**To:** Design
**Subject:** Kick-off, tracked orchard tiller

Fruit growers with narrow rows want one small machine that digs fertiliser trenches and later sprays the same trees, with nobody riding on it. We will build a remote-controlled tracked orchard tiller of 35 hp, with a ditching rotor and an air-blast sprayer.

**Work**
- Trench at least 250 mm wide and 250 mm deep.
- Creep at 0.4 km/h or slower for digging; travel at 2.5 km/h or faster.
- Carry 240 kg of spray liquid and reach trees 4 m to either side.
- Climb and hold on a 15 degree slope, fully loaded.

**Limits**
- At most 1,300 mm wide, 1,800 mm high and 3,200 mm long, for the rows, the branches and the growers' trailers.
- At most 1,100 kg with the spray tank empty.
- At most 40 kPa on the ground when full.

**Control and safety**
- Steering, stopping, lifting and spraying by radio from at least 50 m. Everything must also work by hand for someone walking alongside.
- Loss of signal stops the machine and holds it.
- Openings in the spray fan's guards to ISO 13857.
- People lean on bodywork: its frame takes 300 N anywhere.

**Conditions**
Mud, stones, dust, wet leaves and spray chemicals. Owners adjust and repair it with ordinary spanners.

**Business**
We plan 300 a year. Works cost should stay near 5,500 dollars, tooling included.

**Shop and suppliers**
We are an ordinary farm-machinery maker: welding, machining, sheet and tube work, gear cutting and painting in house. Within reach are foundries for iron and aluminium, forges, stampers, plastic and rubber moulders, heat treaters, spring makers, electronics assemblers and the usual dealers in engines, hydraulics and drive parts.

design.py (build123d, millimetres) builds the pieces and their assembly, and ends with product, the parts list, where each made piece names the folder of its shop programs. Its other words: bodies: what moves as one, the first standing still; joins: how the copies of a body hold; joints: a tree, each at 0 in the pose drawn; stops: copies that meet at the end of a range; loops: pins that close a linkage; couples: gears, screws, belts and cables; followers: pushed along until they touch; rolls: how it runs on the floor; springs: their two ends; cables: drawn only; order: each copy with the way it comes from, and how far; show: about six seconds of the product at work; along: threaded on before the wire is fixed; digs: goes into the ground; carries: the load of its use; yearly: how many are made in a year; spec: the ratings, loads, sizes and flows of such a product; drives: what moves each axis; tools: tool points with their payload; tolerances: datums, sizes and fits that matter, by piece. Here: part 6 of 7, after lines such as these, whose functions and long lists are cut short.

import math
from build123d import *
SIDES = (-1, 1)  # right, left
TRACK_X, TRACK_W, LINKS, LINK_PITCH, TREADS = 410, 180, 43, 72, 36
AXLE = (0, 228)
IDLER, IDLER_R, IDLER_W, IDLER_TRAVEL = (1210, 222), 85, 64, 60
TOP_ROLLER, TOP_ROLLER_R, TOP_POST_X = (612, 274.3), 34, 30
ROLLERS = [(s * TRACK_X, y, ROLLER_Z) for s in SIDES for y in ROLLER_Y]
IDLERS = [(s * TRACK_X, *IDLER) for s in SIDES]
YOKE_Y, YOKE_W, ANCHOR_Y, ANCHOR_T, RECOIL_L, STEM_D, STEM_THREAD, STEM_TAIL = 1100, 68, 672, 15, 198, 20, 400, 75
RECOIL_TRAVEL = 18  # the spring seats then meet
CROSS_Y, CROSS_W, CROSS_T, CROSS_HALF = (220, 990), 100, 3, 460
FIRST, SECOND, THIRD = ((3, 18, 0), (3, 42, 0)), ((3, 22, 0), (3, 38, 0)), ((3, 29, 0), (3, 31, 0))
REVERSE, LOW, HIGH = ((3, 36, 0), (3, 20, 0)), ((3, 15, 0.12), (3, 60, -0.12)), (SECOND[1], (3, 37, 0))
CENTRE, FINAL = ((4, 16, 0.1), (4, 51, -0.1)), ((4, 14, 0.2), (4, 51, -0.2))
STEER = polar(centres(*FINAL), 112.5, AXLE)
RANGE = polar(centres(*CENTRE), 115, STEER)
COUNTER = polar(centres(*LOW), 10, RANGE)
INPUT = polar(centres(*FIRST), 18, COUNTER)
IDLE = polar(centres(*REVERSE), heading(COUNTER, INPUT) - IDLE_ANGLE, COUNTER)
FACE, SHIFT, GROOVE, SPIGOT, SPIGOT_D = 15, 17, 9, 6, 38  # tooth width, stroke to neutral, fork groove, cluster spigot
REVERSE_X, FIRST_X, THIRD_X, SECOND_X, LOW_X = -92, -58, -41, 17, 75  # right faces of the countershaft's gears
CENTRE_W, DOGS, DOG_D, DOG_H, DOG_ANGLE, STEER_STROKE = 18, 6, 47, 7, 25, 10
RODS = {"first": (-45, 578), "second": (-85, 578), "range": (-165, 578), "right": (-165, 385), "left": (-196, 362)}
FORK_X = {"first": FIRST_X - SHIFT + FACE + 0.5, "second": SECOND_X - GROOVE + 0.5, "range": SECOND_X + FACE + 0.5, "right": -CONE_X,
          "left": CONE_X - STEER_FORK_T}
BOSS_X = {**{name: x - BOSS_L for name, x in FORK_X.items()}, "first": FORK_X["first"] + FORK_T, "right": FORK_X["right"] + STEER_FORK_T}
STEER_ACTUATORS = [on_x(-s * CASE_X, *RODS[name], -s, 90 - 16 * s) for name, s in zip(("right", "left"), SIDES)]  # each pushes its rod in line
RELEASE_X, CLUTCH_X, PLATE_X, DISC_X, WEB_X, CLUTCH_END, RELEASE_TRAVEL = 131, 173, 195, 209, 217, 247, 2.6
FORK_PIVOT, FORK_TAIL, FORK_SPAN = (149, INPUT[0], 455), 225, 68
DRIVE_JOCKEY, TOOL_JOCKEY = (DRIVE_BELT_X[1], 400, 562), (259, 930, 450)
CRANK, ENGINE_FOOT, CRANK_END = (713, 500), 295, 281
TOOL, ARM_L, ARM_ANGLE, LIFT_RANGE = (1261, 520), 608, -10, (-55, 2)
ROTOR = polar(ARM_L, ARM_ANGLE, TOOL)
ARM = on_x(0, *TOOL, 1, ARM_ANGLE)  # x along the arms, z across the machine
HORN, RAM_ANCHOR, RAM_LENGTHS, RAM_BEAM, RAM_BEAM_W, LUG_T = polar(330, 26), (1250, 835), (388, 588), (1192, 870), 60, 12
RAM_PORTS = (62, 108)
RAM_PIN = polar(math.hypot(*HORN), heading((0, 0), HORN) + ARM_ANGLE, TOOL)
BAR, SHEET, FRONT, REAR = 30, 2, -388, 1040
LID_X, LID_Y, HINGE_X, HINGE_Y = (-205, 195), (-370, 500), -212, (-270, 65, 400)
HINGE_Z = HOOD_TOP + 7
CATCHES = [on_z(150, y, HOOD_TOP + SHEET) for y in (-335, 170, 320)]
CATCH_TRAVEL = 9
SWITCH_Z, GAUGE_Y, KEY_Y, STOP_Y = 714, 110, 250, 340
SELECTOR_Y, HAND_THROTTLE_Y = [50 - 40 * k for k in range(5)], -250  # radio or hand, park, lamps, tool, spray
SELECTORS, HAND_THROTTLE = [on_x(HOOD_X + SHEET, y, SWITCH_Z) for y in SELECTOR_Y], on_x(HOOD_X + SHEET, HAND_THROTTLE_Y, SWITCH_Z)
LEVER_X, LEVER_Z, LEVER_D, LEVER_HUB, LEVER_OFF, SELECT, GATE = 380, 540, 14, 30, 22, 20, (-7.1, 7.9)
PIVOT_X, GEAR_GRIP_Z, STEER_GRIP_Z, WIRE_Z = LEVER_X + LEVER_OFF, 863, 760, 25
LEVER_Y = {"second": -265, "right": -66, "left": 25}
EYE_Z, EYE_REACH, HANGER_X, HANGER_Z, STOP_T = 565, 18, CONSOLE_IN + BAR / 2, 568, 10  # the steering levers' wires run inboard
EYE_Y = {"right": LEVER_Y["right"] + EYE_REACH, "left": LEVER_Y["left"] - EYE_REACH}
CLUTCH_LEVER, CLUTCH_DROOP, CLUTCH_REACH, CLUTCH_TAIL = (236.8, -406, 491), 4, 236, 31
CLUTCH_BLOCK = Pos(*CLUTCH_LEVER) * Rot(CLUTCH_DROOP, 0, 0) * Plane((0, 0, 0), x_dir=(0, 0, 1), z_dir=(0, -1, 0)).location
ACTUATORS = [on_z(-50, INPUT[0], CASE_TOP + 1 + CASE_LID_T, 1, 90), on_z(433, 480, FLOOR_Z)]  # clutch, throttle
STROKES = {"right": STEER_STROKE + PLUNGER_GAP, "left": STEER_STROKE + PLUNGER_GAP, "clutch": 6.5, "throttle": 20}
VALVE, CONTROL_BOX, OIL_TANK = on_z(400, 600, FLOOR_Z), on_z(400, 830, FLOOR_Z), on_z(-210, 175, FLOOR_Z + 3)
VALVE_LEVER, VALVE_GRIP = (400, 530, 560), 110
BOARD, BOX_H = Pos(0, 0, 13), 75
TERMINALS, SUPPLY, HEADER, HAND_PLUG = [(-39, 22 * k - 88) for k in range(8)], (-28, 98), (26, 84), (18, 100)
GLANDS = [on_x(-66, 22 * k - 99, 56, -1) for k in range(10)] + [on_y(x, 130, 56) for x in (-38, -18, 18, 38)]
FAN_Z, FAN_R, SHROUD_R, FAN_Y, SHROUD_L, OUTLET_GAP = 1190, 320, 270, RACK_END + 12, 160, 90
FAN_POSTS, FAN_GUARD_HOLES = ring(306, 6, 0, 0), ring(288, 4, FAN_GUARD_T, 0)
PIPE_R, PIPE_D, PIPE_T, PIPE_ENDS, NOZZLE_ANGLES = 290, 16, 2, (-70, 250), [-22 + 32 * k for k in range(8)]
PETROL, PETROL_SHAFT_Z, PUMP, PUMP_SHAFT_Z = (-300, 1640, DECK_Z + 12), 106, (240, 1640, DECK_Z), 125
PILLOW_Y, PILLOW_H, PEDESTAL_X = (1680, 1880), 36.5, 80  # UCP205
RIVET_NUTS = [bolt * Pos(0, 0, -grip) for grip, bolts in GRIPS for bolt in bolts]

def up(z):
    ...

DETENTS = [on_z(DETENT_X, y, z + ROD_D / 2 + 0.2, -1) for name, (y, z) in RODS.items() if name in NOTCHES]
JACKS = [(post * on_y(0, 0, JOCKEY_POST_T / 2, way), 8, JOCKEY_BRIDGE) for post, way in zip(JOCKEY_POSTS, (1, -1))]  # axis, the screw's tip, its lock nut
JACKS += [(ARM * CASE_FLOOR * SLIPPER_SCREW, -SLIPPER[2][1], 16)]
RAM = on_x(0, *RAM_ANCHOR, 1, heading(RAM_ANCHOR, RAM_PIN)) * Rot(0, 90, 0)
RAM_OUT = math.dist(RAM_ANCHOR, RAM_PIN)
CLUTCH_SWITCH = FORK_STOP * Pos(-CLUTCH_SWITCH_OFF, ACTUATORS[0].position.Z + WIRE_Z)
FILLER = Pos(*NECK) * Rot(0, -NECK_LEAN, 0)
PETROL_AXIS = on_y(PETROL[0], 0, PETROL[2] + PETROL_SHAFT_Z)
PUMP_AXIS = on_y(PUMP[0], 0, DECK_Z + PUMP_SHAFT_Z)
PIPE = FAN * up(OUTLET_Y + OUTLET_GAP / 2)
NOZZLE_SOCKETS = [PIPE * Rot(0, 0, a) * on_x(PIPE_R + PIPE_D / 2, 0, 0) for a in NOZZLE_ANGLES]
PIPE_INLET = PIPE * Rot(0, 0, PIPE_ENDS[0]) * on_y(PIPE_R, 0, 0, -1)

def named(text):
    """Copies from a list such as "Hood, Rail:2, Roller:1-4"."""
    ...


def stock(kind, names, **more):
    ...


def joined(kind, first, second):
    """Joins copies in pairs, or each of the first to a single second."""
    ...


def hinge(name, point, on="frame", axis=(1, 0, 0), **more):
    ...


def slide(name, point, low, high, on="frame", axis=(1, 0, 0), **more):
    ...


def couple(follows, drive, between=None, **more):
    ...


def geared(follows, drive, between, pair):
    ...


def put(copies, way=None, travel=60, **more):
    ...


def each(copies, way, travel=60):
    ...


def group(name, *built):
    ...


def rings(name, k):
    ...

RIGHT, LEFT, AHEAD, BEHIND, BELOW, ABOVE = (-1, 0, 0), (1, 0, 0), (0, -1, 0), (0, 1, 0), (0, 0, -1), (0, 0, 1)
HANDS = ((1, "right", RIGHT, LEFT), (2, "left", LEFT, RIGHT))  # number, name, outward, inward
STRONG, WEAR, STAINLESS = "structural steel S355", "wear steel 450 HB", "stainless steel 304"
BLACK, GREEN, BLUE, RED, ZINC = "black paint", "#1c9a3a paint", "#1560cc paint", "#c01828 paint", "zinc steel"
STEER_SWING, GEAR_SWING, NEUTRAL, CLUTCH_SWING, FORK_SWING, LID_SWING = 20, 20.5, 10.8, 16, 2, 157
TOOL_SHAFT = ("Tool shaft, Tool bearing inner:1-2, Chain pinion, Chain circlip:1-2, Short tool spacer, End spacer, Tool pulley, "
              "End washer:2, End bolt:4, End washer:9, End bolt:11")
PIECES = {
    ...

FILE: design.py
    **stock("ISO4017 M6x16", "Slipper bolt"), **stock("ISO4017 M6x25", "Bracket bolt"), **stock("ISO4017 M8x12", "Pin bolt"),
    **stock("ISO4017 M8x16", "Housing bolt"),
    **stock("ISO4017 M8x20", "Cover bolt"), **stock("ISO4017 M8x25", "Oil pump bolt"),
    **stock("ISO4017 M8x30", "Trunnion bolt"), **stock("ISO4017 M16x100", "Drive jockey bolt"), **stock("ISO4017 M16x140", "Tool jockey bolt"),
    **stock("ISO4762 M8x30", "Brake flange screw"), **stock("ISO4762 M8x70", "Brake screw"),
    **stock("ISO4017 M8x35", "Deck bolt"), **stock("ISO4017 M8x40", "Sill bolt"),
    **stock("ISO4017 M10x20", "Guard bolt"), **stock("ISO4017 M10x35", "Tube bolt, Pillow bolt"), **stock("ISO4017 M10x80", "Fork pivot bolt"),
    **stock("ISO4017 M12x16", "Fan bolt"), **stock("ISO4017 M12x40", "Beam bolt"), **stock("ISO4017 M12x70", "Stay bolt"),
    **stock("ISO4017 M12x90", "Hitch bolt"),
    **stock("ISO4032 M8", "Jacking nut"), **stock("ISO4032 M16", "Jockey nut"),
    **stock("ISO7040 M6", "Hold down nut"),
    **stock("ISO7040 M8", "Deck nut"), **stock("ISO7040 M10", "Pillow nut"), **stock("ISO7040 M12", "Clamp nut"),
    **stock("ISO4032 M20", "Tension nut", finish=BLACK), **stock("ISO4035 M20", "Tension lock nut", finish=BLACK), **stock("ISO4035 M12", "Shoulder nut"),
    **stock("ISO4035 M6", "Stop nut"),
    **stock("ISO2338 10x40", "Drive pin"), **stock("ISO4026 M8x10", "Fork screw"), **stock("ISO7045 M3x8", "Board screw"),
    **stock("ISO7045 M4x12", "Box screw"), **stock("ISO2338 8x40", "Rest pin"),
    **stock("TAPPING 4.2x9.5", "Lamp screw, Catch screw"), **stock("TAPPING 4.2x13", "Collar screw", material=STAINLESS, finish="stainless steel"),
}

BODIES = {
    "frame": named("Front cross member"),
    **{f"roller {k}": named(f"Roller:{k}, Wheel bearing outer:{2 * k - 1}-{2 * k}, Wheel circlip:{2 * k - 1}-{2 * k}, Wheel seal:{2 * k - 1}-{2 * k}")
       for k in range(1, 9)},
    **{f"{side} {body}": named(copies) for k, side, _, _ in HANDS for body, copies in {
        "top roller": f"Top roller:{k}, Wheel bearing outer:{20 + k}",
        "yoke": f"Yoke:{k}, Tension stem:{k}, Tension nut:{2 * k - 1}-{2 * k}, Spring seat:{2 * k}, Idler axle:{k}, Wheel bearing inner:{15 + 2 * k}-{16 + 2 * k}, "
                f"Slide block:{2 * k - 1}-{2 * k}, Idler bolt:{2 * k - 1}-{2 * k}, Tension lock nut:{2 * k - 1}-{2 * k}",
        "idler": f"Idler:{k}, Wheel bearing outer:{15 + 2 * k}-{16 + 2 * k}, Wheel circlip:{15 + 2 * k}-{16 + 2 * k}, Wheel seal:{15 + 2 * k}-{16 + 2 * k}",
        "sprocket": f"Half shaft:{k}, Bull gear:{k}, Axle spacer:{k}, Axle bearing inner:{2 * k - 1}-{2 * k}, Seal sleeve:{k}, Sprocket:{k}, Sprocket washer:{k}, Sprocket bolt:{k}",
        "dog clutch": f"Steering pinion:{k}",  # out of its dogs it turns freely on the shaft until its cone brakes it
        "fork": f"Steering rod:{k}, {side.title()} fork, Steering boss:{k}, Dog screw:{k}",
        "lever": f"Lever block:{k}, Steering lever:{k}, Grip:{k + 1}, Wire eye:{k}",
        "actuator": f"Steering plunger:{k}"}.items()},
    **{body: named(copies) for body, copies in {
        # Both clutches are listed as engaged; let out, the tool clutch's pulley and the clutch pulley with its cover and plate run on their own bearings
        "crank": "Crankshaft, Crank key, Engine pulley, Tool clutch, End washer, End bolt:3",
        "input shaft": "Input shaft, Shaft bearing inner:5-6, Clutch disc, Pulley bearing inner:1-2, Pulley bearing outer:1-2, Clutch washer, Clutch end bolt, Clutch pulley, Clutch cover, "
                       "Clutch bolt:1-6, Clutch bolt washer:1-6, Clutch spring:1-9",
        # The release bearing's outer ring stands still when the fork touches it
        "pressure plate": "Pressure plate, Drive pin:1-3, Release bearing inner, Release bearing outer, Release circlip",
        "clutch fork": "Clutch fork, Fork hub",
        "clutch lever": "Lever block:3, Clutch lever, Clutch knob",
        "clutch actuator": "Actuator rod",
        "clutch switch": "Switch plunger",
        "throttle actuator": "Actuator rod:2",
        "hand throttle": "Throttle knob",
        "drive jockey": "Jockey wheel",
        "tool jockey": "Jockey wheel:2",
        "first slider": "First slider",
        "second slider": "Second slider, Third slider",
        "range slider": "High slider, Low slider",
        "countershaft": "Countershaft, Shaft bearing inner:3-4, Reverse wheel, First wheel, Third wheel, Second wheel, Gear spacer:1-2",
        "reverse idler": "Reverse idler",
        "range shaft": "Range shaft, Shaft bearing inner:1-2, Range pinion, Pinion circlip:1-2, Brake key, Brake rotor, Clutch washer:2, Clutch end bolt:2",
        "steering shaft": "Steering shaft, Centre gear, Steering bearing inner:1-2, Spring washer:1-2, Steering spring:1-2",
        "first fork": "First rail, First fork, Fork boss, Fork screw, First link, Link bolt",
        "second fork": "Second rail, Second fork, Fork boss:2, Fork screw:2, Second link, Link bolt:2",
        "range fork": "Range rail, Range fork, Fork boss:3, Fork screw:3, Range arm, Link bolt:3, Range rod, Range knob",
        "gear shift": "Selector bush",
        "gear select": "Gear lever block, Gear lever, Grip",
        "valve lever": "Valve lever, Grip:4",
        "lift": "Lift arm:1-2, Trunnion:1-2, Chain wall, Arm post:1-11, Cover bolt:28-39, Tool bearing outer:1-2, Rotor housing:1-2, Housing bolt:13-20, Rotor bearing outer:1-2, Rotor seal:1-2, Chain, "
                "Rotor hood, Rotor cheek:1-2, Skirt:1-2, Ear bolt:1-6, Hold down nut:3-8, Hood stay:1-2, Housing bolt:21-24, Ram pin, End washer:5-6, End bolt:7-8, Trunnion flange:1-2, Trunnion bolt:1-10, Share:1-2, Oil plug:2-3, "
                "Tool circlip, Tool seal:1-2, Chain slipper, Slipper bolt:1-2, Hold down nut:1-2, Thread bush:4, Jacking screw:3, Jacking nut:3",
        "tool shaft": TOOL_SHAFT,
        "rotor": "Rotor shaft, Rotor chain wheel, Rotor bearing inner:1-2, Rotor sleeve:1-2, Rotor hub:1-2, Rotor disc:1-2, Blade:1-12, Blade bolt:1-24, End washer:3-4, End bolt:5-6",
        "ram barrel": "Ram barrel",
        "ram rod": "Ram rod",
        "lid": "Hood lid, Hinge socket half:1-3, Catch base:1-3, Catch screw:1-6",
        "petrol shaft": "Petrol shaft, Pulley key, Petrol pulley, Pulley washer, Pulley bolt",
        "pump shaft": "Pump shaft, Pulley key:2, Pump pulley, Pulley washer:2, Pulley bolt:2",
        "fan": "Fan shaft, Pillow inner ring:1-2, Pulley key:3-4, Fan pulley, Impeller, Pulley washer:3-4, Pulley bolt:3-4"}.items()},
    **{f"catch {k}": named(f"Catch hook:{k}, Catch grip:{k}") for k in (1, 2, 3)},
    **{f"detent {k}": named(f"Detent ball:{k}") for k in (1, 2, 3)},
}

# MIG fillets, dressed flush at sleeves and bushes; the fuel tank's seam is roller welded, the ring pipe TIG welded, and the spray tank's fittings are spin welded
WELDS = [
    ("Cross cap:1-4", "Front cross member, Rear cross member"), ("Track beam:1-2, Rail:1-2", "Front cross member"),
    ("Track beam:1-2, Rail:1-2, Idler guide:1-4", "Rear cross member"),
    ("Right outrigger:1-2, Engine bearer:1-2", "Rail"), ("Left outrigger:1-2, Engine bearer:1-2", "Rail:2"),
    ("Spring anchor:1-2, Top roller post:1-2", "Track beam:1-2"), ("Drive jockey post, Tool jockey post", "Rail:2"),
    *[(f"Spring guard:{2 * k - 1}-{2 * k}", f"{other}:{k}") for k in (1, 2) for other in ("Track beam", "Spring anchor")],
    ("Clamp plate:1-2", "Rail:1-2"), ("Rail sleeve:1-2", "Rail"), ("Rail sleeve:3-4", "Rail:2"), ("Stringer sleeve:1-2", "Stringer:1-2"),
    ("Tension stem:1-2", "Yoke:1-2"), ("Fork boss:1-3, Steering boss:1-2", "First fork, Second fork, Range fork, Right fork, Left fork"),
    ("Guard foot:1-2", "Underguard"), ("Fork wire stop", "Case lid"), ("Fork hub", "Clutch fork"),

    ("Thread bush:1-4", "Right outrigger:1-2, Rail:2, Chain wall"), ("Sill sleeve:1-2", "Right sill"), ("Sill sleeve:3-4", "Left sill"),
    ("Beam end:1-2, Ram lug:1-2", "Ram beam"), ("Wire eye:1-2", "Steering lever:1-2"), ("Gate plate", "Console top"),
    ("Trunnion flange:1-2", "Trunnion:1-2"),
    ("Trunnion:1-2, Trunnion flange:1-2, Share:1-2, Chain wall", "Lift arm:1-2"), ("Rotor hub:1-2", "Rotor disc:1-2"),
    ("Rotor cheek:1-2, Hood stay:1-2", "Rotor hood"),
    ("Right sill, Left sill, Right front post, Left front post, Console post", "Front bar"),
    ("Side post, Battery post, Right rear post, Short tab:1-2, Oil tank shelf", "Right sill"),
    ("Right front post, Side post, Battery post, Rear bar, Long tab:1-2", "Right hood rail"),
    ("Right rear post, Left rear post, Left hood rail", "Rear bar"), ("Left hood rail, Console front bar, Wire stop", "Left front post"),
    ("Console post, Inner console rail, Outer console rail", "Console front bar"),
    ("Left sill, Left rear post, Console post:2, Console floor", "Console rear bar"),
    ("Inner console rail, Outer console rail, Left rear post, Console post:2", "Console rear bar:2"), ("Pivot hanger:1-3, Wire hanger", "Inner console rail"),
    ("Pivot hanger:1-3", "Outer console rail"),
    ("Left sill, Wire stop:2", "Console floor"), ("Front tray bracket, Rear tray bracket", "Battery post, Right rear post"),
    ("Front tray bracket, Rear tray bracket, Battery panel", "Battery tray"),
    ("Short tab:3, Hinge pin half:1-3", "Hood"), ("Hinge socket half:1-3", "Hood lid"), ("Belt guard side", "Belt guard"), ("Shield rim", "Belt shield"),
    ("Gear lever, Steering lever:1-2, Clutch lever", "Gear lever block, Lever block:1-3"),
    ("Outer fuel half, Fuel strap:1-2", "Inner fuel half"), ("Fuel neck", "Outer fuel half"),
    ("Cover strap, Short leg:1-2", "Battery cover"), ("Long leg:1-2", "Rack foot"), ("Long leg:1-2", "Rack tie:4"),
    ("Short leg, Rack tie:1-4, Cradle side:1-2", "Rack beam"),
    ("Short leg:2, Rack tie:1-4, Cradle side:1-2, Stringer:1-2", "Rack beam:2"), ("Stringer end:1-2", "Stringer:1-2"), ("Stringer:1-2, Pedestal", "Deck"),
    ("Cradle side:1-2, Cradle post:1-2", "Cradle beam"), ("Cradle side:1-2, Cradle post:3-4", "Cradle beam:2"), ("Fan plate, Outlet ring", "Fan shroud"),
    ("Fan post:1-6, Pipe plug, Inlet socket, Nozzle socket:1-8", "Ring pipe"), ("Outlet guard", "Outlet ring"),
    ("Tank fitting:1-2", "Spray tank")]
PRESSED = [  # outer rings that stand still are only a push fit in H7 bores, and caps, clips and shoulders locate them
    *[(f"Wheel bearing outer:{2 * k - 1}-{2 * k}, Wheel seal:{2 * k - 1}-{2 * k}", f"Roller:{k}" if k < 9 else f"Idler:{k - 8}") for k in range(1, 11)],
    *[(f"Wheel bearing inner:{2 * k - 1}-{2 * k}", f"Roller axle:{k}" if k < 9 else f"Idler axle:{k - 8}") for k in range(1, 11)],
    ("Wheel bearing outer:21-22", "Top roller:1-2"), ("Wheel bearing inner:21-22", "Top roller stub:1-2"),
    ("Shaft bearing outer:1-6, Idler pin, Rod cap:1-2, Rod bush:1-2", "Gear case"), ("Rest pin", "Clutch bracket"),
    ("Shaft bearing inner:1-2", "Range shaft"), ("Shaft bearing inner:3-4", "Countershaft"),
    ("Shaft bearing inner:5-6, Pulley bearing inner:1-2", "Input shaft"), ("Input seal:1-2", "Input cap, Brake flange"),
    ("Steering bearing inner:1-2, Centre gear", "Steering shaft"),
    ("Third slider, Low slider", "Second slider, High slider"),
    ("Axle bearing outer:1-2, Axle seal", "Axle tube"), ("Axle bearing outer:3-4, Axle seal:2", "Axle tube:2"), ("Axle bearing inner:1-2", "Half shaft"),
    ("Axle bearing inner:3-4", "Half shaft:2"),
    ("Pulley bearing outer:1-2", "Clutch pulley"), ("Release bearing inner, Drive pin:1-3", "Pressure plate"), ("Pivot bush:1-2", "Hitch plate:1-2"),
    ("Tool bearing outer:1-2, Tool seal:1-2", "Trunnion:1-2"), ("Tool bearing inner:1-2", "Tool shaft"), ("Rotor bearing outer:1-2, Rotor seal:1-2", "Rotor housing:1-2"),
    ("Rotor bearing inner:1-2", "Rotor shaft"),
    ("Pillow inner ring:1-2", "Fan shaft"),  # each is also locked by its two set screws
    ("Gland:1-14", "Control box"), ("Tank plug", "Spray tank"),  # these snap in behind a moulded bead
    ("Fuel cap", "Fuel neck")]
RIVETED = [("Right front post", 1), ("Left front post", 1), ("Front bar", 2), ("Left front post", 1), ("Front bar", 2), ("Console front bar", 1),
           ("Right front post", 1),
           ("Right hood rail", 3), ("Left front post", 1), ("Left hood rail", 3), ("Left sill", 4), ("Outer console rail", 4), ("Inner console rail", 3),
           ("Outer console rail", 3),
           ("Console rear bar:2", 1), ("Right rear post", 1), ("Rear bar", 2), ("Outer console rail", 3), ("Side post", 2), ("Left front post", 2),
           ("Left sill", 2), ("Stringer:1-2", 1)]
JOINS = [*[join for pair in WELDS for join in joined("weld", *pair)], *[join for pair in PRESSED for join in joined("press", *pair)],
         *joined("solder", "Fuel tap", "Outer fuel half"),  # silver brazed by torch
         *joined("clamp", "Air cleaner, Engine block, Hose clip:1-2", "Intake hose"), *joined("glue", "Receiver", "Control box"),
         *joined("crimp", f"Rivet nut:1-{len(RIVET_NUTS)}", ", ".join(tube for tube, count in RIVETED for _ in range(count))),
         *joined("clamp", "Minus terminal, Fused terminal", "Battery"), *joined("rests", "Spray tank, Spray tank", "Rack tie:2-3")]

JOINTS = [
    hinge("crank", (60, *CRANK)),
    hinge("input shaft", (0, *INPUT)), hinge("countershaft", (0, *COUNTER)), hinge("reverse idler", (REVERSE_X + FACE / 2, *IDLE)),
    hinge("range shaft", (0, *RANGE)), hinge("steering shaft", (0, *STEER)),
    *[joint for (k, side, out, _), s in zip(HANDS, SIDES) for joint in (
        hinge(f"{side} sprocket", (s * TRACK_X, *AXLE)),
        # With its tension nuts backed off, the yoke goes in by all of IDLER_TRAVEL to free the track
        slide(f"{side} yoke", (s * TRACK_X, CROSS_Y[1], IDLER[1]), -RECOIL_TRAVEL, 0, axis=BEHIND),
        hinge(f"{side} idler", IDLERS[k - 1], f"{side} yoke"),
        hinge(f"{side} top roller", (s * TRACK_X, *TOP_ROLLER)),
        slide(f"{side} dog clutch", (s * 50, *STEER), 0, STEER_STROKE, "steering shaft", out),
        slide(f"{side} fork", (0, *RODS[side]), 0, STEER_STROKE, axis=out),
        hinge(f"{side} lever", (PIVOT_X, LEVER_Y[side], LEVER_Z), axis=BEHIND, range=[0, STEER_SWING]))],
    *[hinge(f"roller {k + 1}", roller) for k, roller in enumerate(ROLLERS)],
    *[slide(f"{side} actuator", (seat * up(50)).position, 0, STROKES[side], axis=out) for (_, side, out, _), seat in zip(HANDS, STEER_ACTUATORS)],
    *[slide(f"{name} actuator", (seat * Pos(0, -60, WIRE_Z)).position, 0, STROKES[name], axis=Plane(seat).y_dir)
      for name, seat in zip(("clutch", "throttle"), ACTUATORS)],
    slide("clutch switch", (CLUTCH_SWITCH * up(-30)).position, 0, 8, axis=RIGHT),
    slide("hand throttle", HAND_THROTTLE.position, 0, STROKES["throttle"], holds_by=named("Hand throttle, Throttle knob")),
    hinge("drive jockey", DRIVE_JOCKEY), hinge("tool jockey", TOOL_JOCKEY),
    hinge("clutch lever", CLUTCH_LEVER, axis=RIGHT, range=[0, CLUTCH_SWING]),
    hinge("clutch fork", FORK_PIVOT, axis=AHEAD, range=[0, FORK_SWING]),
    slide("pressure plate", (PLATE_X, *INPUT), -RELEASE_TRAVEL, 0, "input shaft"),
    hinge("gear shift", (PIVOT_X, LEVER_Y["second"], LEVER_Z), axis=BEHIND, range=[0, GEAR_SWING], holds_by=named("Detent ball:2, Second rail")),
    slide("gear select", (PIVOT_X, LEVER_Y["second"], LEVER_Z), 0, SELECT, "gear shift", BEHIND, after={"gear shift": NEUTRAL}),
    slide("first fork", (0, *RODS["first"]), -SHIFT, SHIFT, holds_by=named("Detent ball, First rail"), after={"gear shift": NEUTRAL}),
    slide("second fork", (0, *RODS["second"]), -2 * SHIFT, 0, holds_by=named("Detent ball:2, Second rail")),
    slide("range fork", (0, *RODS["range"]), 0, 2 * SHIFT, holds_by=named("Detent ball:3, Range rail")),
    slide("first slider", (FIRST_X - FACE, *INPUT), -SHIFT, SHIFT, "input shaft"),
    slide("second slider", (SECOND_X, *INPUT), -2 * SHIFT, 0, "input shaft"),
    slide("range slider", (SECOND_X, *RANGE), 0, 2 * SHIFT, "range shaft"),
    *[slide(f"detent {k + 1}", place.position, 0, 2, axis=ABOVE) for k, place in enumerate(DETENTS)],
    hinge("valve lever", VALVE_LEVER, range=[-15, 15], holds_by=named("Valve body, Valve lever")),
    hinge("lift", (0, *TOOL), range=list(LIFT_RANGE)),  # the ram's whole stroke
    hinge("ram barrel", (0, *RAM_ANCHOR), range=[-29.5, 1.5]),
    slide("ram rod", (0, *RAM_PIN), *[length - RAM_OUT for length in RAM_LENGTHS], "ram barrel", Plane(RAM).z_dir),
    hinge("tool shaft", (0, *TOOL), "lift"), hinge("rotor", (0, *ROTOR), "lift"),
    hinge("petrol shaft", (PETROL_AXIS * up(PETROL[1])).position, axis=AHEAD), hinge("pump shaft", (PUMP_AXIS * up(PUMP[1])).position, axis=AHEAD),
    hinge("fan", (0, PILLOW_Y[0], FAN_Z), axis=AHEAD),
    hinge("lid", (HINGE_X, HINGE_Y[1], HINGE_Z), axis=AHEAD, range=[0, LID_SWING], after={f"catch {k}": CATCH_TRAVEL for k in (1, 2, 3)}),
    # Each latch's grip swings over centre and draws the hook; grip and hook slide as one
    *[slide(f"catch {k + 1}", (catch * up(14)).position, 0, CATCH_TRAVEL, "lid", holds_by=named(f"Catch base:{k + 1}, Catch hook:{k + 1}"))
      for k, catch in enumerate(CATCHES)],
]

# The gears are coupled as they stand, in second and high; first, third, reverse and low mesh when their sliders move
# A hand lever is coupled to its fork as when it pulls; when the actuator moves the fork, the lever's wire goes slack
COUPLES = [
    couple("input shaft", "crank", "Clutch pulley, Engine pulley", belt="Drive belt-2"),
    geared("countershaft", "input shaft", "Second wheel, Second slider", SECOND),
    geared("reverse idler", "countershaft", "Reverse idler, Reverse wheel", REVERSE),
    geared("range shaft", "countershaft", "High slider, Second wheel", HIGH),
    geared("steering shaft", "range shaft", "Centre gear, Range pinion", CENTRE),
    *[link for k, side, _, _ in HANDS for link in (
        geared(f"{side} sprocket", "steering shaft", f"Bull gear:{k}, Steering pinion:{k}", FINAL),
        couple(f"{side} idler", f"{side} sprocket", f"Idler:{k}, Sprocket:{k}", belt=f"Track-{k}"),
        *[couple(f"roller {r}", f"{side} sprocket", f"Roller:{r}, Sprocket:{k}", belt=f"Track-{k}") for r in (4 * k - 3, 4 * k)],
        couple(f"{side} lever", f"{side} fork", cable=True, ratio=STEER_SWING / STEER_STROKE))],
    couple("clutch fork", "clutch actuator", cable=True, ratio=FORK_SWING / STROKES["clutch"]),
    couple("clutch lever", "clutch fork", cable=True, ratio=CLUTCH_SWING / FORK_SWING),
    couple("drive jockey", "crank", "Jockey wheel, Engine pulley", belt="Drive belt-2", crossed=True),
    couple("tool jockey", "crank", "Jockey wheel:2, Tool clutch", belt="Tool belt-1", crossed=True),
    couple("tool shaft", "crank", "Tool pulley, Tool clutch", belt="Tool belt-1"),
    couple("rotor", "tool shaft", "Rotor chain wheel, Chain pinion", belt="Chain-1"),
    couple("fan", "petrol shaft", "Fan pulley, Petrol pulley", belt="Fan belt-1"),
    couple("pump shaft", "petrol shaft", "Pump pulley, Petrol pulley", belt="Pump belt-1"),
]


def wheel_unit(name, wheel, axle, k):
    return group(name, put(wheel), put(axle, LEFT, 140),
                 *[put(copies, way) for n, way in ((2 * k - 1, RIGHT), (2 * k, LEFT)) for copies in (rings("Wheel", n), f"Wheel circlip:{n}", f"Wheel seal:{n}")])


def dropped(copies, aside=0, back=0):
    """Into the gear case from above, and sideways into mesh."""
    return put(copies, path=[move for move in ([aside, 0, 0], [0, back, 0], [0, 0, 520]) if any(move)])


# Tracks, belts and chain are endless: they are laid over slackened wheels, not wound; the intake hose is bent onto its stubs
CHASSIS = [
    put("Front cross member"), put("Rail:1-2", ABOVE), put("Rear cross member", BELOW), put("Track beam:1-2", BELOW),
    put("Cross cap:1-2, Rail sleeve:1-2", RIGHT, 70), put("Cross cap:3-4, Rail sleeve:3-4", LEFT, 70),
    put("Right outrigger:1-2, Left outrigger:1-2, Engine bearer:1-2, Spring anchor:1-2, Top roller post:1-2, Clamp plate:1-2", ABOVE, 120),
    put("Spring guard:1-4, Thread bush:1-2, Drive jockey post, Tool jockey post", ABOVE, 100), put("Thread bush:3", LEFT, 30), put("Idler guide:1-4", BEHIND),
    *[step for k in range(1, 9) for step in (wheel_unit(f"roller {k}", f"Roller:{k}", f"Roller axle:{k}", k), put(f"@roller {k}", BELOW, 160))],
    *[put(", ".join(f"{name}:{k}" for k in range(first, 17, 2)), way) for first, _, way, _ in HANDS for name in ("Roller washer", "Roller bolt")],
    *[step for k, side, out, inward in HANDS for step in (
        group(f"{side} recoil spring", put(f"Recoil spring:{k}"), put(f"Spring seat:{2 * k - 1}", AHEAD, 120), put(f"Spring seat:{2 * k}", BEHIND, 120)),
        put(f"@{side} recoil spring", ABOVE, 100),
        *each(f"Tension nut:{2 * k}, Tension lock nut:{2 * k}", ABOVE, 100),
        group(f"{side} yoke", put(f"Yoke:{k}"), put(f"Tension stem:{k}", AHEAD)), put(f"@{side} yoke", BEHIND, 700),
        *each(f"Tension nut:{2 * k - 1}, Tension lock nut:{2 * k - 1}", AHEAD, STEM_TAIL),
        wheel_unit(f"{side} idler", f"Idler:{k}", f"Idler axle:{k}", 8 + k), put(f"@{side} idler", BEHIND, 150),
        *[put(f"{name}:{n}", way) for n, way in ((2 * k - 1, RIGHT), (2 * k, LEFT)) for name in ("Slide block", "Idler bolt")],
        group(f"{side} top roller", put(f"Top roller:{k}"), put(rings("Wheel", 20 + k), inward), put(f"Top roller stub:{k}", out)),
        put(f"@{side} top roller", ABOVE), put(f"End bolt:{k}", out))],
]

TRANSAXLE = [
    *[group(f"{name} fork", put(f"{name.title()} fork"), put(hub, LEFT if BOSS_X[name] > FORK_X[name] else RIGHT))
      for name, hub in zip(RODS, ("Fork boss", "Fork boss:2", "Fork boss:3", "Steering boss", "Steering boss:2"))],
    *[group(f"{side} axle", put(f"Half shaft:{k}"), put(rings("Axle", 2 * k), out, 100), put(f"Axle tube:{k}", inward, 400),
            put(rings("Axle", 2 * k - 1), inward, 120),
            put(f"Axle circlip:{k}", out, 80), put(f"Seal sleeve:{k}", out, 80), put(f"Axle seal:{k}", out, 80), put(f"Axle spacer:{k}", inward, 100))
            for k, side, out, inward in HANDS],
    group("range cluster", put("High slider"), put("Low slider", LEFT)), group("main cluster", put("Second slider"), put("Third slider", RIGHT)),
    group("reverse idler", put("Idler pin"), put("Reverse idler", RIGHT), put("Idler washer", RIGHT)),
    group("input cap", put("Input cap"), put("Input seal", RIGHT)),
    group("case lid", put("Case lid"), put("Fork wire stop", ABOVE), put("Adjuster:5", RIGHT, 20), put("Clutch switch, Switch plunger", RIGHT, 70)),
    group("brake flange", put("Brake flange"), put("Input seal:2", LEFT)),
    *[group(f"rod seal {k}", put(bush), put(f"Rod seal:{k}", way, 20))
      for k, (bush, way) in enumerate((("Rod cap", LEFT), ("Rod cap:2", RIGHT), ("Rod bush", RIGHT), ("Rod bush:2", LEFT)), 1)],
    group("underguard", put("Underguard"), put("Guard foot:1-2", BELOW)),
    group("transaxle", put("Gear case"),
          dropped("Bull gear"), dropped("Centre sleeve"), put("@right axle", RIGHT, 130), dropped("Bull gear:2"), put("@left axle", LEFT, 130),
          put("Torque arm", RIGHT, 320), put("Torque arm:2", LEFT, 320), put("Tube bolt:1-6", RIGHT), put("Tube bolt:7-12", LEFT),
          dropped("Centre gear"), put("Steering shaft", LEFT, 280),
          *[step for k, _, out, _ in HANDS for step in (*each(f"Steering pinion:{k}, Steering spring:{k}, Spring washer:{k}", out, 140),
                                                        put(rings("Steering", k), out),
                                                        put(f"Steering cover:{k}", out), put(f"Cover bolt:{4 * k + 12}-{4 * k + 15}", out))],
          dropped("@left fork"), put("Steering rod:2", LEFT, 300), dropped("@right fork"), put("Steering rod", LEFT, 300), put("Dog screw:1-2", ABOVE, 280),
          put("@rod seal 1", RIGHT), put("@rod seal 4", RIGHT), put("@rod seal 2", LEFT), put("@rod seal 3", LEFT), put("Adjuster:6", RIGHT), put("Adjuster:7", LEFT),
          dropped("@reverse idler", 25), *each("Pin washer:3, Pin bolt:3", RIGHT),
          dropped("Range pinion", -30), dropped("@range cluster"), put("Range shaft", LEFT, 300), put("Pinion circlip:1-2", ABOVE, 200),
          dropped("Reverse wheel", 21), dropped("First wheel"), dropped("Third wheel"), dropped("Second wheel", 0, 20), dropped("Gear spacer"),
          dropped("Gear spacer:2", 0, 20), put("Countershaft", LEFT, 240),
          dropped("First slider"), dropped("@main cluster", -SHIFT), put("Input shaft", LEFT, 240),
          *[put(rings("Shaft", k), RIGHT if k % 2 else LEFT, 170) for k in range(1, 7)],
          put("Bearing cap:2, Bearing cap:4", RIGHT), put("Bearing cap, Bearing cap:3", LEFT), put("@input cap", LEFT, 160),
          put("Cover bolt:1-6", RIGHT), put("Cover bolt:7-15", LEFT), put("@brake flange", RIGHT, 80), put("Brake flange screw:1-3", RIGHT), put("Brake key", BEHIND),
          *[put(copies, inward) for k, _, _, inward in HANDS
            for copies in (f"Steering actuator:{k}, Steering plunger:{k}", f"Cover bolt:{2 * k + 22}-{2 * k + 23}")],
          dropped("@second fork"), dropped("@first fork"), dropped("@range fork"), put("First rail, Second rail, Range rail", LEFT, 300),
          put("Fork screw:1-3", ABOVE),
          *[put(f"Detent body:{k}, Detent ball:{k}", ABOVE) for k in (1, 2, 3)],
          put("Lid gasket", ABOVE), put("@case lid", ABOVE), put("Housing bolt:1-10, Breather", ABOVE), put("Oil plug, Oil plug:4", RIGHT), put("@underguard", AHEAD),
          put("Guard washer:1-3", AHEAD), put("Guard bolt:1-3", AHEAD), put("Actuator body, Actuator rod", path=[[0, 0, 12], [-20, 0, 0], [0, 0, 100]]), put("Ear bolt:9-10", ABOVE),
          put("Fork bracket", LEFT), put("Housing bolt:11-12", LEFT),
          *[step for k, _, out, _ in HANDS for step in each(f"Sprocket:{k}, Sprocket washer:{k}, Sprocket bolt:{k}", out)]),
    put("@transaxle", AHEAD, 400), put("U bolt:1-4", BELOW, 220), put("Clamp nut:1-8", ABOVE, 30), put("Track:1-2", in_place="wound"),
    put("Brake body, Brake rotor", RIGHT), put("Brake screw:1-3, Clutch washer:2", RIGHT, 80), put("Clutch end bolt:2", RIGHT),
    group("clutch fork", put("Clutch fork"), put("Fork hub", BELOW)),
    group("pressure unit", put("Pressure plate"), put("Drive pin:1-3, Clutch spring:1-9", RIGHT), put("Clutch cover", RIGHT), put("@clutch fork", RIGHT),
          put(rings("Release", 1), RIGHT), put("Release circlip", RIGHT)),
    put("@pressure unit", LEFT, 140), put("Fork pivot bolt", BEHIND, 90), put("Fork pivot nut", AHEAD, 20),
    put("Clutch disc", LEFT, 70),
    group("clutch pulley", put("Clutch pulley"), put(rings("Pulley", 1), RIGHT, 90), put(rings("Pulley", 2), RIGHT, 90)), put("@clutch pulley", LEFT, 90),
    put("Clutch bolt washer:1-6", LEFT), put("Clutch bolt:1-6", LEFT, 90),
    *each("Clutch washer, Clutch end bolt", LEFT),
    put("First link", LEFT, 400), *each("Range arm, Second link", ABOVE, 250), put("Link bolt:1-3", LEFT, 30),
]

FROM_FLOOR = Plane(JACKS[2][0]).z_dir
POWER = [
    put("Engine block, Crankshaft", ABOVE, 500), put("Engine washer:1-4", ABOVE), put("Engine bolt:1-4", ABOVE), put("Oil pump", RIGHT),
    put("Oil pump bolt:1-2", RIGHT),
    put("Crank key", BEHIND), put("Engine pulley", LEFT, 130), put("Tool clutch, Clutch coil", LEFT, 130), *each("End washer, End bolt:3, Sill bolt", LEFT, 42),
    put("Drive belt:1-3", in_place="wound"), put("Jockey wheel, Jockey hub", ABOVE, 150), *each("Jockey washer, Drive jockey bolt", LEFT, 110),
    put("Jockey nut", RIGHT, 30), *each("Jacking nut, Jacking screw", ABOVE, 110),
    group("chain wall", put("Chain wall"), put("Thread bush:4", FROM_FLOOR), put("Chain slipper", LEFT), put("Slipper bolt:1-2", -FROM_FLOOR, 25),
          put("Hold down nut:1-2, Jacking nut:3", FROM_FLOOR), put("Jacking screw:3", FROM_FLOOR)),
    group("right arm", put("Lift arm"), put("Trunnion", RIGHT), put("Trunnion flange", RIGHT, 180), *each("@chain wall, Share", LEFT)),
    group("left arm", put("Lift arm:2"), put("Trunnion:2", LEFT), put("Trunnion flange:2", LEFT, 180), put("Share:2", RIGHT)),
    group("tool shaft", put("Tool shaft"), put("Chain pinion", RIGHT, 300), put("Chain circlip", RIGHT, 300), put("Chain circlip:2", LEFT, 300)),
    group("rotor shaft", put("Rotor shaft"), put("Rotor chain wheel", LEFT, 160)),
    *[step for k, side, out, inward in HANDS for step in (
        group(f"{side} housing", put(f"Rotor housing:{k}"), put(rings("Rotor", k), inward), put(f"Rotor seal:{k}", out)),
        group(f"{side} cutter", put(f"Rotor hub:{k}"), put(f"Rotor disc:{k}", out), put(f"Blade:{6 * k - 5}-{6 * k}", out, 80),
              put(f"Blade bolt:{12 * k - 11}-{12 * k}", out)),
        group(f"{side} hitch", put(f"Hitch plate:{k}"), put(f"Pivot bush:{k}", inward)))],
    group("rotor hood", put("Rotor hood"), put("Hood stay:1-2", BELOW),
          *[step for k, _, out, inward in HANDS
            for step in (put(f"Rotor cheek:{k}", out), put(f"Skirt:{k}", inward), put(f"Ear bolt:{3 * k - 2}-{3 * k}", out),
                         put(f"Hold down nut:{3 * k}-{3 * k + 2}", inward))]),
    group("ditcher", put("@right arm"), put("Arm post:1-11", LEFT), put("Cover bolt:28-33, Trunnion bolt:1-5, Oil plug:2", RIGHT), put("@right housing", RIGHT),
          put("Housing bolt:13-16", RIGHT), put(rings("Tool", 1), RIGHT),
          put("@tool shaft", LEFT, 260), put("@rotor shaft", LEFT, 160), put("Chain", in_place="wound"), put("@left arm", LEFT, 280),
          put("Cover bolt:34-39, Trunnion bolt:6-10, Oil plug:3", LEFT),
          put("@left housing", LEFT, 90), put("Housing bolt:17-20", LEFT), put(rings("Tool", 2), LEFT, 120),
          *each("Tool circlip, Short tool spacer, Tool seal:2, Rotor sleeve:2", LEFT, 100),
          *each("End spacer, Tool seal, End washer:9, End bolt:11, Rotor sleeve", RIGHT, 100),
          put("@rotor hood", Plane(ARM).y_dir, 250), put("Housing bolt:21-22", RIGHT), put("Housing bolt:23-24", LEFT),
          put("@right cutter", RIGHT), put("@left cutter", LEFT), *each("End washer:3, End bolt:5", RIGHT), *each("End washer:4, End bolt:6", LEFT),
          put("@right hitch", RIGHT, 100), put("@left hitch", LEFT, 130)),
    put("@ditcher", BEHIND, 300), put("Hitch washer:1-2", LEFT), put("Hitch washer:3-4", RIGHT), put("Hitch bolt:1-2", LEFT, 100),
    put("Hitch bolt:3-4", RIGHT, 100), put("Clamp nut:9-10", RIGHT, 25), put("Clamp nut:11-12", LEFT, 25),
    *each("Tool pulley, End washer:2, End bolt:4", LEFT),
    put("Jockey spacer", LEFT), put("Jockey wheel:2, Jockey hub:2", LEFT), put("Tool jockey bolt", LEFT, 150), *each("Jockey washer:2, Jockey nut:2", RIGHT, 30),
    *each("Jacking nut:2, Jacking screw:2", BELOW, 170), put("Tool belt:1-2", in_place="wound"),
    group("ram beam", put("Ram beam"), put("Beam end", RIGHT), put("Beam end:2", LEFT), put("Ram lug:1-2", BEHIND)), put("@ram beam", ABOVE, 160),
    *[step for k, _, out, inward in HANDS
      for step in (put(f"Beam bolt:{2 * k - 1}-{2 * k}", inward, 45), put(f"Clamp nut:{2 * k + 11}-{2 * k + 12}", out, 45))],
    put("Ram barrel, Ram rod", path=[[0, 20, 20], [0, 0, 400]]), put("Anchor sleeve:1-2", ABOVE, 100), put("Ram pin:1-2", LEFT, 90),
    *[put(f"{name}:{n + k}, {name}:{n + 2 + k}", out, 30) for k, _, out, _ in HANDS for name, n in (("End washer", 4), ("End bolt", 6))],
]

BODYWORK = [
    group("battery tray", put("Battery tray"), put("Battery panel", LEFT)),
    group("body frame", put("Front bar"), put("Right sill, Left sill", BEHIND),
          put("Right front post, Left front post, Console post, Side post, Battery post", ABOVE),
          put("Right rear post, Console rear bar", BEHIND), put("Left rear post", RIGHT), put("Console post:2", ABOVE),
          put("Console floor, Oil tank shelf", ABOVE), put("Wire stop:2, Sill sleeve:1-4", ABOVE),
          put("Wire stop", RIGHT), *each("Console front bar, Console rear bar:2, Inner console rail, Outer console rail, Right hood rail, Rear bar, Left hood rail", ABOVE),
          put("Long tab:1-2", ABOVE), put("Short tab:1-2, Pivot hanger:1-3, Wire hanger", BELOW), put("Front tray bracket, Rear tray bracket", RIGHT),
          put("@battery tray", RIGHT, 260),
          *[put(f"Rivet nut:{k + 1}", Plane(nut).z_dir, 30) for k, nut in enumerate(RIVET_NUTS[:-2])],
          put("Adjuster", ABOVE, 20), put("Adjuster:2", AHEAD, 20), put("Adjuster:3-4", RIGHT, 20)),
    put("@body frame", ABOVE, 500), *[put(f"Sill bolt:{3 + s}-{4 + s}", path=[[0, 0, 50], [350 * s, 0, 0]]) for s in SIDES],
    put("Actuator body:2, Actuator rod:2", ABOVE, 260), put("Valve body, Valve lever", ABOVE, 260), put("Oil tank", ABOVE, 300),
    group("control box", put("Control box"), put("Gland:1-10", RIGHT), put("Gland:11-14", BEHIND), put("Relay board", ABOVE, 80),
          put("Board screw:1-6", ABOVE, 80), put("Receiver", ABOVE, 80), put("Control box lid", ABOVE), put("Box screw:1-4", ABOVE)),
    put("@control box", path=[[0, 0, 10], [200, 0, 0]]), put("Panel bolt:36-39, Ear bolt:11-12, Foot bolt:3-4", ABOVE, 22),
    put("Hold down nut:11-16", path=[[0, 0, -18], [0, -25, 0], [0, 0, -20], [300, 0, 0]]),
    put("Link guide", LEFT, 90), put("Foot bolt:1-2", ABOVE, 30),
    group("gear lever", put("Gear lever block"), put("Gear lever", ABOVE, 140), put("Selector bush", BEHIND)), put("@gear lever", ABOVE, 220),
    *[step for k, side, _, _ in HANDS for step in (group(f"{side} lever", put(f"Lever block:{k}"), put(f"Steering lever:{k}", ABOVE, 100),
                                                         put(f"Wire eye:{k}", ABOVE, 220)),
                                                         put(f"@{side} lever", ABOVE, 250))],
    put("Long lever spacer, Short lever spacer", LEFT, 130), put("Lever pin", AHEAD, 450), *each("Pin washer, Pin bolt", AHEAD, 20),
    *each("Pin washer:2, Pin bolt:2", BEHIND, 20),
    group("clutch bracket", put("Clutch bracket"), put("Rest pin", RIGHT)), put("@clutch bracket", AHEAD), put("Bracket bolt:1-2", RIGHT, 30),
    *each("Hold down, Hold down bolt", ABOVE), put("Hold down nut:17", BELOW), put("Air cleaner, Cleaner clip:1-2", RIGHT, 200),
    put("Panel bolt:40-41", RIGHT, 20), put("Hose clip:1-2", RIGHT, 40), put("Intake hose", in_place="threaded"),
    put("Front panel", AHEAD, 80), put("Panel bolt:1-8", AHEAD), *[put(f"Lamp body:{k}, Lamp lens:{k}", AHEAD, 80) for k in (1, 2)],
    put("Lamp screw:1-2", AHEAD),
    group("clutch lever", put("Lever block:3"), put("Clutch lever", Plane(CLUTCH_BLOCK).z_dir, 70)), put("@clutch lever", Plane(CLUTCH_BLOCK).z_dir, 80),
    put("Shoulder screw", RIGHT),
    put("Shoulder nut", LEFT, 20), put("Stop nut:1-2", AHEAD), put("Stop screw:1-2", AHEAD), put("Clutch knob", Plane(CLUTCH_BLOCK).z_dir),
    put("Back panel", ABOVE, 400), put("Panel bolt:10-12, Grommet", BEHIND, 20), put("Console skin", LEFT, 220), put("Panel bolt:21-28", LEFT),
    group("belt guard", put("Belt guard"), put("Belt guard side", LEFT)), put("@belt guard", path=[[0, 100, 0], [400, 0, 0]]),
    put("Ear bolt:7-8", BEHIND), put("Hold down nut:9-10", AHEAD, 20),
    group("console top", put("Console top"), put("Gate plate", BELOW), put("Aerial", ABOVE), put("Switch nut:9", BELOW)),
    put("@console top", ABOVE, 300), put("Panel bolt:29-35", ABOVE), put("Grip:1-4", ABOVE),
    group("lid", put("Hood lid"), put("Hinge socket half:1-3", ABOVE)),
    group("hood", put("Hood"), put("Short tab:3", BELOW), put("Hinge pin half:1-3", ABOVE), put("@lid", BEHIND, 40), put("Catch keeper:1-3", ABOVE),
          put("Catch screw:7-12", ABOVE),
          *[put(f"Catch base:{k}, Catch hook:{k}, Catch grip:{k}", path=[[CATCH_TRAVEL, 0, 0], [0, 0, 60]]) for k in (1, 2, 3)], put("Catch screw:1-6", ABOVE),
          put("Key switch, Stop button, Ammeter, Selector switch:1-5", LEFT), put("Hand throttle, Throttle knob", LEFT, 70),
          put("Switch nut:1-8, Ammeter nut", RIGHT, 70)),
    put("@hood", ABOVE, 300), put("Panel bolt:13-16", RIGHT, 20), put("Panel bolt:17-20", LEFT, 20), put("Panel bolt:9", AHEAD, 80), put("Range rod", LEFT, 220),
    put("Range knob", LEFT),
    group("fuel tank", put("Outer fuel half"), put("Fuel neck", ABOVE), put("Inner fuel half", LEFT), put("Fuel strap:1-2", LEFT), put("Fuel tap", BELOW)),
    put("Ear washer:1-2", RIGHT), put("@fuel tank", RIGHT, 150), put("Ear bolt:13-16", RIGHT, 15), put("Fuel cap", Plane(FILLER).z_dir),
]

SPRAYER = [
    group("rack", put("Rack beam"), put("Rack tie:1-4", BEHIND), put("Rack beam:2", BEHIND), put("Stringer:1-2", BEHIND), put("Stringer end:1-2", BEHIND),
          put("Stringer sleeve", RIGHT), put("Stringer sleeve:2", LEFT), put("Short leg:1-2, Long leg:1-2", BELOW),
          put("Battery cover, Rack foot", BELOW), put("Cover strap", BELOW), put("Cradle side:1-2, Deck", ABOVE), put("Cradle beam:1-2, Pedestal", ABOVE),
          put(f"Cradle post:1-4, Rivet nut:{len(RIVET_NUTS) - 1}-{len(RIVET_NUTS)}", ABOVE)),
    put("@rack", ABOVE, 200), put("Cover bolt:40-41", RIGHT), put("Deck nut:1-2", path=[[110, 0, 0], [0, 0, -80], [0, 550, 0]]),
    put("Foot bolt:5-7", ABOVE, 25),
    *[step for k, _, out, inward in HANDS for step in (*each(f"Hitch washer:{4 + k}, Stay bolt:{k}", inward, 80), put(f"Clamp nut:{k + 16}", out, 30))],
    group("fan shaft", put("Fan shaft"), put("Pillow housing, Pillow inner ring", AHEAD, 120), put("Pillow housing:2, Pillow inner ring:2", BEHIND, 180),
          put("Pulley key:3-4", RIGHT)),
    put("@fan shaft", AHEAD, 150), put("Pillow bolt:1-4", ABOVE), put("Pillow nut:1-4", BELOW), *each("Fan pulley, Pulley washer:3, Pulley bolt:3", AHEAD),
    group("spray ring", put("Ring pipe"), put("Fan post:1-6", BEHIND, 100), put("Pipe plug", Plane(PIPE * Rot(0, 0, PIPE_ENDS[1] + 90)).x_dir, 20),
          *each("Inlet socket, Hose end", Plane(PIPE_INLET).z_dir, 20),
          *[step for k, socket in enumerate(NOZZLE_SOCKETS, 1) for step in each(f"Nozzle socket:{k}, Nozzle:{k}", Plane(socket).z_dir)]),
    group("shroud", put("Fan plate"), put("Fan shroud", BEHIND), *each("Outlet ring, Outlet guard", BEHIND), put("Fan guard", AHEAD), put("Panel bolt:42-45", AHEAD),
          *each("Hold down nut:19-22", BEHIND, 20), put("@spray ring", BEHIND),
          *[put(f"Ear bolt:{k + 1 + 16}", path=[[0, -20, 0], [-post.position.X / 3, 0, post.position.Y / 3]]) for k, post in enumerate(FAN_POSTS)]),
    put("@shroud", BEHIND, 200), put("Fan bolt:1-2", BEHIND, 20), *each("Impeller, Pulley washer:4, Pulley bolt:4", BEHIND, 240), put("Deflector", BEHIND, 100),
    put("Ear bolt:23-28", BEHIND),
    group("petrol engine", put("Petrol engine, Petrol covers, Petrol tank, Petrol shaft"), put("Deck nut:3-4", RIGHT), put("Deck nut:5-6", LEFT),
          put("Slide bar:1-2", BELOW), put("Sill bolt:6-9", BELOW)),
    put("@petrol engine", ABOVE, 400), put("Spray pump, Pump shaft", ABOVE, 400), put("Deck bolt:1-4", ABOVE, 36),
    put("Deck washer:1-8", BELOW), put("Cover bolt:42-45, Deck nut:7-10", BELOW), put("Pulley key:1-2", RIGHT),
    put("Petrol pulley, Pump pulley", AHEAD, 70), put("Pulley washer:1-2", AHEAD), put("Pulley bolt:1-2", AHEAD), put("Fan belt, Pump belt", in_place="wound"),
    group("belt shield", put("Belt shield"), put("Shield rim", BEHIND)), put("@belt shield", AHEAD, 100), put("Shield bolt:1-2", ABOVE),
    group("spray tank", put("Spray tank"), put("Tank fitting:1-2", BEHIND), put("Tank plug", RIGHT), put("Tank collar", ABOVE), put("Collar screw:1-8", ABOVE),
          put("Tank lid", ABOVE)),
    put("@spray tank", ABOVE, 400),
    group("battery", put("Battery"), put("Minus terminal, Fused terminal", ABOVE)), put("@battery", BEHIND, 520),
    put("Hold down:2", BEHIND, 160), put("Hold down bolt:2", path=[[0, 0, 35], [0, 200, 0]]), put("Hold down nut:18", BELOW),
]


def cable(d, finish, *route, radius=None):
    """A cable or hose along straight runs, bent to a radius or to three and a half diameters; a point that isn't on the frame starts with its body."""
    bodies = [p[0] if isinstance(p[0], str) else "frame" for p in route]
    spots = [Vector(*p[-3:]) for p in route]
    ways = [(b - a).normalized() for a, b in zip(spots, spots[1:])]
    through = [[bodies[0], spots[0], ways[0]]]
    for body, spot, before, after in zip(bodies[1:], spots[1:], ways, ways[1:]):
        reach = (radius or 3.5 * d) * math.tan(math.radians(before.get_angle(after) / 2))
        through += [[body, spot - before * reach, before]] * (reach > 0.5) + [[body, spot + after * reach, after]]
    return {"d": d, "finish": finish, "through": through + [[bodies[-1], spots[-1], ways[-1]]]}


def bowden(*route):
    """A 3 mm wire, and its lined sleeve between the two adjusters; the nipples are left out"""
    return [cable(3, "steel", *route, radius=BOWDEN_R), cable(7, BOWDEN, *route[2:-2], radius=BOWDEN_R)]


def in_box(spot, gland):
    """A point on the relay board, and the gland that its cable leaves by."""
    return (CONTROL_BOX * BOARD * Pos(*spot, 2.5)).position, (CONTROL_BOX * GLANDS[gland]).position


def lead(terminal, gland, *route):
    """A 6 mm cable from a terminal of the relay board, out through a side gland and into the lane beside the control box."""
    (x, y, z), (_, gland_y, gland_z) = in_box(TERMINALS[terminal], gland)
    return cable(6, RUBBER, (x, y, z), (x + 2, gland_y, gland_z), (LANE, gland_y, gland_z), (LANE, gland_y, 530 + 7 * gland),
                 *[(*p, 530 + 7 * gland) if len(p) == 2 else p for p in route])


def rear_lead(finish, spot, gland, *route):
    """A 5 mm cable from the relay board, out through a rear gland."""
    start, (x, y, z) = in_box(spot, gland)
    return cable(5, finish, tuple(start), (x, start.Y, z), (x, y + 36, z), *route)


def ram_port(k, rise):
    return ("ram barrel", *(RAM * Pos(0, 74 + rise, RAM_PORTS[k])).position)


RUBBER, LIVE, BOWDEN, BOWDEN_R, LANE = "black rubber", "red plastic", "black plastic", 60, 297
# Supply: battery 12 V 100 Ah, charged by the engine's alternator (14 V, 30 A); minus is earthed on the crankcase.
# Starting rail, 250 A for seconds, 25 mm2: battery plus to the starter's solenoid, where the engine takes its own fused feed for the radiator fan (7 A).
# Main rail, 6 mm2, 26 A at most: 30 A fuse on the plus terminal, ammeter, stop button, key switch, relay board (J9), and back to the crankcase.
#   The engine loom carries the alternator, and the earth and the oil and water switches for the ammeter's lamps.
# The start wire runs from the key through the clutch switch's NO contact, so the starter turns only with the stop button free and the clutch out.
# The stop button and the key cut the board. Both engines then stop, the brake goes on, the steering actuators draw in, and tool clutch, valves and
#   the other actuators are dead.
# Each steering actuator has one two-pole relay: pulled in, it drives the actuator out; at rest it draws the actuator in, to its end switch.
#   Their plus comes from the starter's stud over a 10 A fuse, by the third core of the stop solenoid's lead, so neither stop button nor key cuts it.
# Relay board, 10 A contacts, a fuse for each terminal, 3 x 1.5 mm2: J1 and J2 the right and left steering actuators (5 A),
#   J3 and J4 the clutch and throttle actuators (5 A, reversed by two relays each),
#   J5 the lift valve's two solenoids (3 A), J6 lamps (6 A) and stop solenoid (1 A), J7 tool clutch (4 A) and brake (4.2 A),
#   J8 spray valve (1 A) and the petrol engine's magneto, which its relay earths at rest; J10 the receiver, J11 the five selector switches.
#   Each output to a valve, solenoid, clutch or brake coil has a freewheel diode.
# Stop solenoid, brake and magneto relays share the receiver's "run" channel, which drops on loss of signal. For driving by hand, the first selector switch
#   cuts the receiver's plus and takes its place. The brake is fed through the clutch switch's NC contact and also goes on with the clutch out or at "park".
CABLES = [
    cable(9, LIVE, (-376, 915, 715), (-325, 915, 715), (-325, 915, 620), (-215, 940, 620), (-150, 833, 710), (-60, 833, 710)),
    cable(9, RUBBER, (-376, 635, 715), (-325, 635, 715), (-325, 635, 620), (-135, 635, 620)),
    cable(5, LIVE, (-397, 885, 717), (-325, 885, 717), (-325, 885, 635), (-235, 885, 635), (-235, 800, 770), (-235, 620, 770), (200, 620, 770), (200, 110, 770),
          (200, 110, 724), (261, 110, 724)),
    cable(8, RUBBER, (40, 833, 710), (80, 833, 710), (80, 780, 783), (215, 560, 783), (215, 100, 783), (215, 100, SWITCH_Z), (261, 100, SWITCH_Z)),  # engine loom
    cable(5, LIVE, (261, 120, SWITCH_Z), (205, 120, SWITCH_Z), (205, STOP_Y + 5, SWITCH_Z), (251, STOP_Y + 5, SWITCH_Z)),
    cable(5, LIVE, (251, STOP_Y - 5, SWITCH_Z), (222, STOP_Y - 5, SWITCH_Z), (222, KEY_Y + 5, SWITCH_Z), (251, KEY_Y + 5, SWITCH_Z)),
    rear_lead(LIVE, (SUPPLY[0] + 5, SUPPLY[1]), 11, (382, 996, 570), (289, 996, 570), (289, 985, 640), (228, 985, 640), (228, 985, 770), (228, KEY_Y - 3, 770),
              (228, KEY_Y - 3, SWITCH_Z + 5), (251, KEY_Y - 3, SWITCH_Z + 5)),

    rear_lead(RUBBER, (SUPPLY[0] - 5, SUPPLY[1]), 10, (362, 996, 555), (289, 975, 555), (289, 970, 640), (0, 970, 640), (0, 930, 580), (0, 888, 580)),  # earth
    rear_lead(RUBBER, HAND_PLUG, 12, (418, 996, 585), (289, 1004, 585), (289, 1000, 640), (238, 1000, 640), (238, 1000, 777), (238, 80, 777),
              (228, SELECTOR_Y[0] + 4, 760), (228, SELECTOR_Y[0] + 4, SWITCH_Z), (251, SELECTOR_Y[0] + 4, SWITCH_Z)),
    *[cable(4, RUBBER, (251, a - 4, SWITCH_Z), (232, a - 4, SWITCH_Z), (232, b + 4, SWITCH_Z), (251, b + 4, SWITCH_Z)) for a, b in zip(SELECTOR_Y, SELECTOR_Y[1:])],
    # Start wire, to the clutch switch and on to the starter
    cable(4, LIVE, (251, KEY_Y - 3, SWITCH_Z - 5), (228, KEY_Y - 3, SWITCH_Z - 5), (190, 210, 700), (74, 210, 700), (74, 200, 641), (74, 122, 641)),
    cable(4, LIVE, (59, 122, 641), (59, 160, 641), (25, 215, 641), (25, 215, 780), (25, 820, 780), (25, 833, 734)),
    lead(0, 0, (LANE, -20), (305, -20, 400), (305, -165, 385), (280, -165, 385)),
    lead(1, 1, (LANE, -320), (LANE, -320, 432), (-240, -320, 432), (-240, -255, 362), (-240, -217, 362)),
    lead(2, 2, (LANE, 165), (252, 165), (252, 165, 688), (-125, 165, 688), (-125, INPUT[0], 679), (-95, INPUT[0], 679)),
    lead(3, 3, (LANE, 470), (433, 470), (433, 508, 510)),
    lead(4, 4, (LANE, 690), (400, 690), (400, 641)),
    lead(5, 5, (LANE, 130), (LANE, 70, 592), (LANE, -215, 592), (207, -290, 620), (207, -290, 710), (207, FRONT + 50, 710)),
    cable(6, RUBBER, (199, FRONT + 50, 710), (199, -305, 710), (-207, -305, 710), (-207, FRONT + 50, 710)),
    lead(5, 6, (LANE, 825), (290, 780), (290, 780, 619), (235, 760, 619), (235, 680, 715), (-150, 660, 715), (-150, 566, 640), (-150, 566, 570)),
    lead(6, 7, (LANE, CRANK[0]), (284, CRANK[0], 546)),
    # Brake, to the clutch switch and on to its coil
    lead(6, 8, (LANE, 205), (252, 205), (252, 205, 678), (74, 150, 678), (74, 112, 678), (74, 112, 651)),
    cable(6, RUBBER, (59, 112, 651), (59, 112, 720), (-165, 40, 720), (-165, RANGE[0], 680), (-165, RANGE[0], 552)),
    # Spray valve, and on to the petrol engine's magneto
    lead(7, 9, (290, 907, 635), (240, 940, 635), (215, 955, 730), (130, 990, 730), (130, 1075, 730), (155, 1125, 730), (155, 1125, 912), (155, 1300, 912),
         (155, 1400, 890), (360, 1500, 890), (380, 1770, 1000), (380, 1770, 1170), (265, 1770, 1170)),
    cable(5, RUBBER, (215, 1770, 1140), (110, 1780, 1120), (110, 1780, 958), (-120, 1800, 958), (-175, 1800, 1000), (-175, 1800, 1046)),
    cable(1, "grey plastic", (426, 914, 440), (426, 914, 481), (426, 888, 481), (437, 888, 481)),  # receiver's ribbon
    cable(3, RUBBER, (454, 910, 481), (454, 920, 481), (438, 940, 481), (438, 1075, 481), (438, 1075, 627)),  # aerial
    # Steering and clutch by hand, each lever to its fork
    *bowden(("right lever", 371, EYE_Y["right"], EYE_Z), (344, EYE_Y["right"], HANGER_Z), (310, EYE_Y["right"], HANGER_Z), (272, EYE_Y["right"], HANGER_Z),
            (225, EYE_Y["right"], 632), (-245, EYE_Y["right"], 632), (-245, *RODS["right"]), (-160, *RODS["right"]), (-130, *RODS["right"]),
            ("right fork", -108, *RODS["right"])),
    *bowden(("left lever", 371, EYE_Y["left"], EYE_Z), (344, EYE_Y["left"], HANGER_Z), (310, EYE_Y["left"], HANGER_Z), (248, EYE_Y["left"], HANGER_Z),
            (225, RODS["left"][0], 560), (225, *RODS["left"]), (160, *RODS["left"]), (130, *RODS["left"]), ("left fork", 108, *RODS["left"])),
    *bowden(("clutch lever", 237, -373.5, 474), (239, -373, 530), (239, -373, 570), (239, -373, 632), (0, -100, 680), (0, INPUT[0], 680), (65, INPUT[0], 680),
            (95, INPUT[0], 680), ("clutch fork", 152, INPUT[0], 680)),
    # The clutch actuator pulls its fork in a straight line; throttle actuator and hand throttle both pull the governor's lever
    cable(3, "steel", ("clutch actuator", 70, INPUT[0], 641), ("clutch fork", 152, INPUT[0], 641)),
    cable(4, BOWDEN, ("throttle actuator", 433, 360, 450), (433, 184, 450), (250, 184, 450), (250, 184, 665), (-150, 184, 665), (-150, 350, 545), (-150, 513, 545),
          radius=BOWDEN_R),
    cable(4, BOWDEN, (236, HAND_THROTTLE_Y, SWITCH_Z), (-141, HAND_THROTTLE_Y, SWITCH_Z), (-141, 150, 640), (-141, 330, 540), (-141, 513, 540), radius=BOWDEN_R),
    # Oil: suction, pressure, return, and the ram's two hoses
    cable(24, RUBBER, (-210, 325, 460), (-210, 480, 460), (-187, 590, 410), (-187, 713, 410), (-187, 713, 498)),  # 16 bore
    cable(14, RUBBER, (-187, 713, 622), (-187, 713, 745), (250, 713, 745), (250, 622, 630), (270, 622, 500), (362, 622, 500)),
    cable(14, RUBBER, (362, 578, 460), (270, 578, 460), (270, 520, 366), (-235, 520, 366), (-235, 385, 440), (-235, 385, 560), (-225, 325, 560)),
    cable(12, RUBBER, (362, 578, 500), (270, 578, 500), (270, 578, 640), (270, 800, 640), (240, 850, 640), (240, 880, 752), (121, 950, 752), (121, 1230, 752),
          (90, 1300, 930), ram_port(0, 80), ram_port(0, 0)),
    cable(12, RUBBER, (362, 622, 460), (345, 622, 460), (284, 600, 460), (284, 600, 640), (284, 830, 640), (245, 880, 640), (245, 910, 752), (139, 975, 752),
          (139, 1300, 752), (110, 1400, 890), ram_port(1, 80), ram_port(1, 0)),
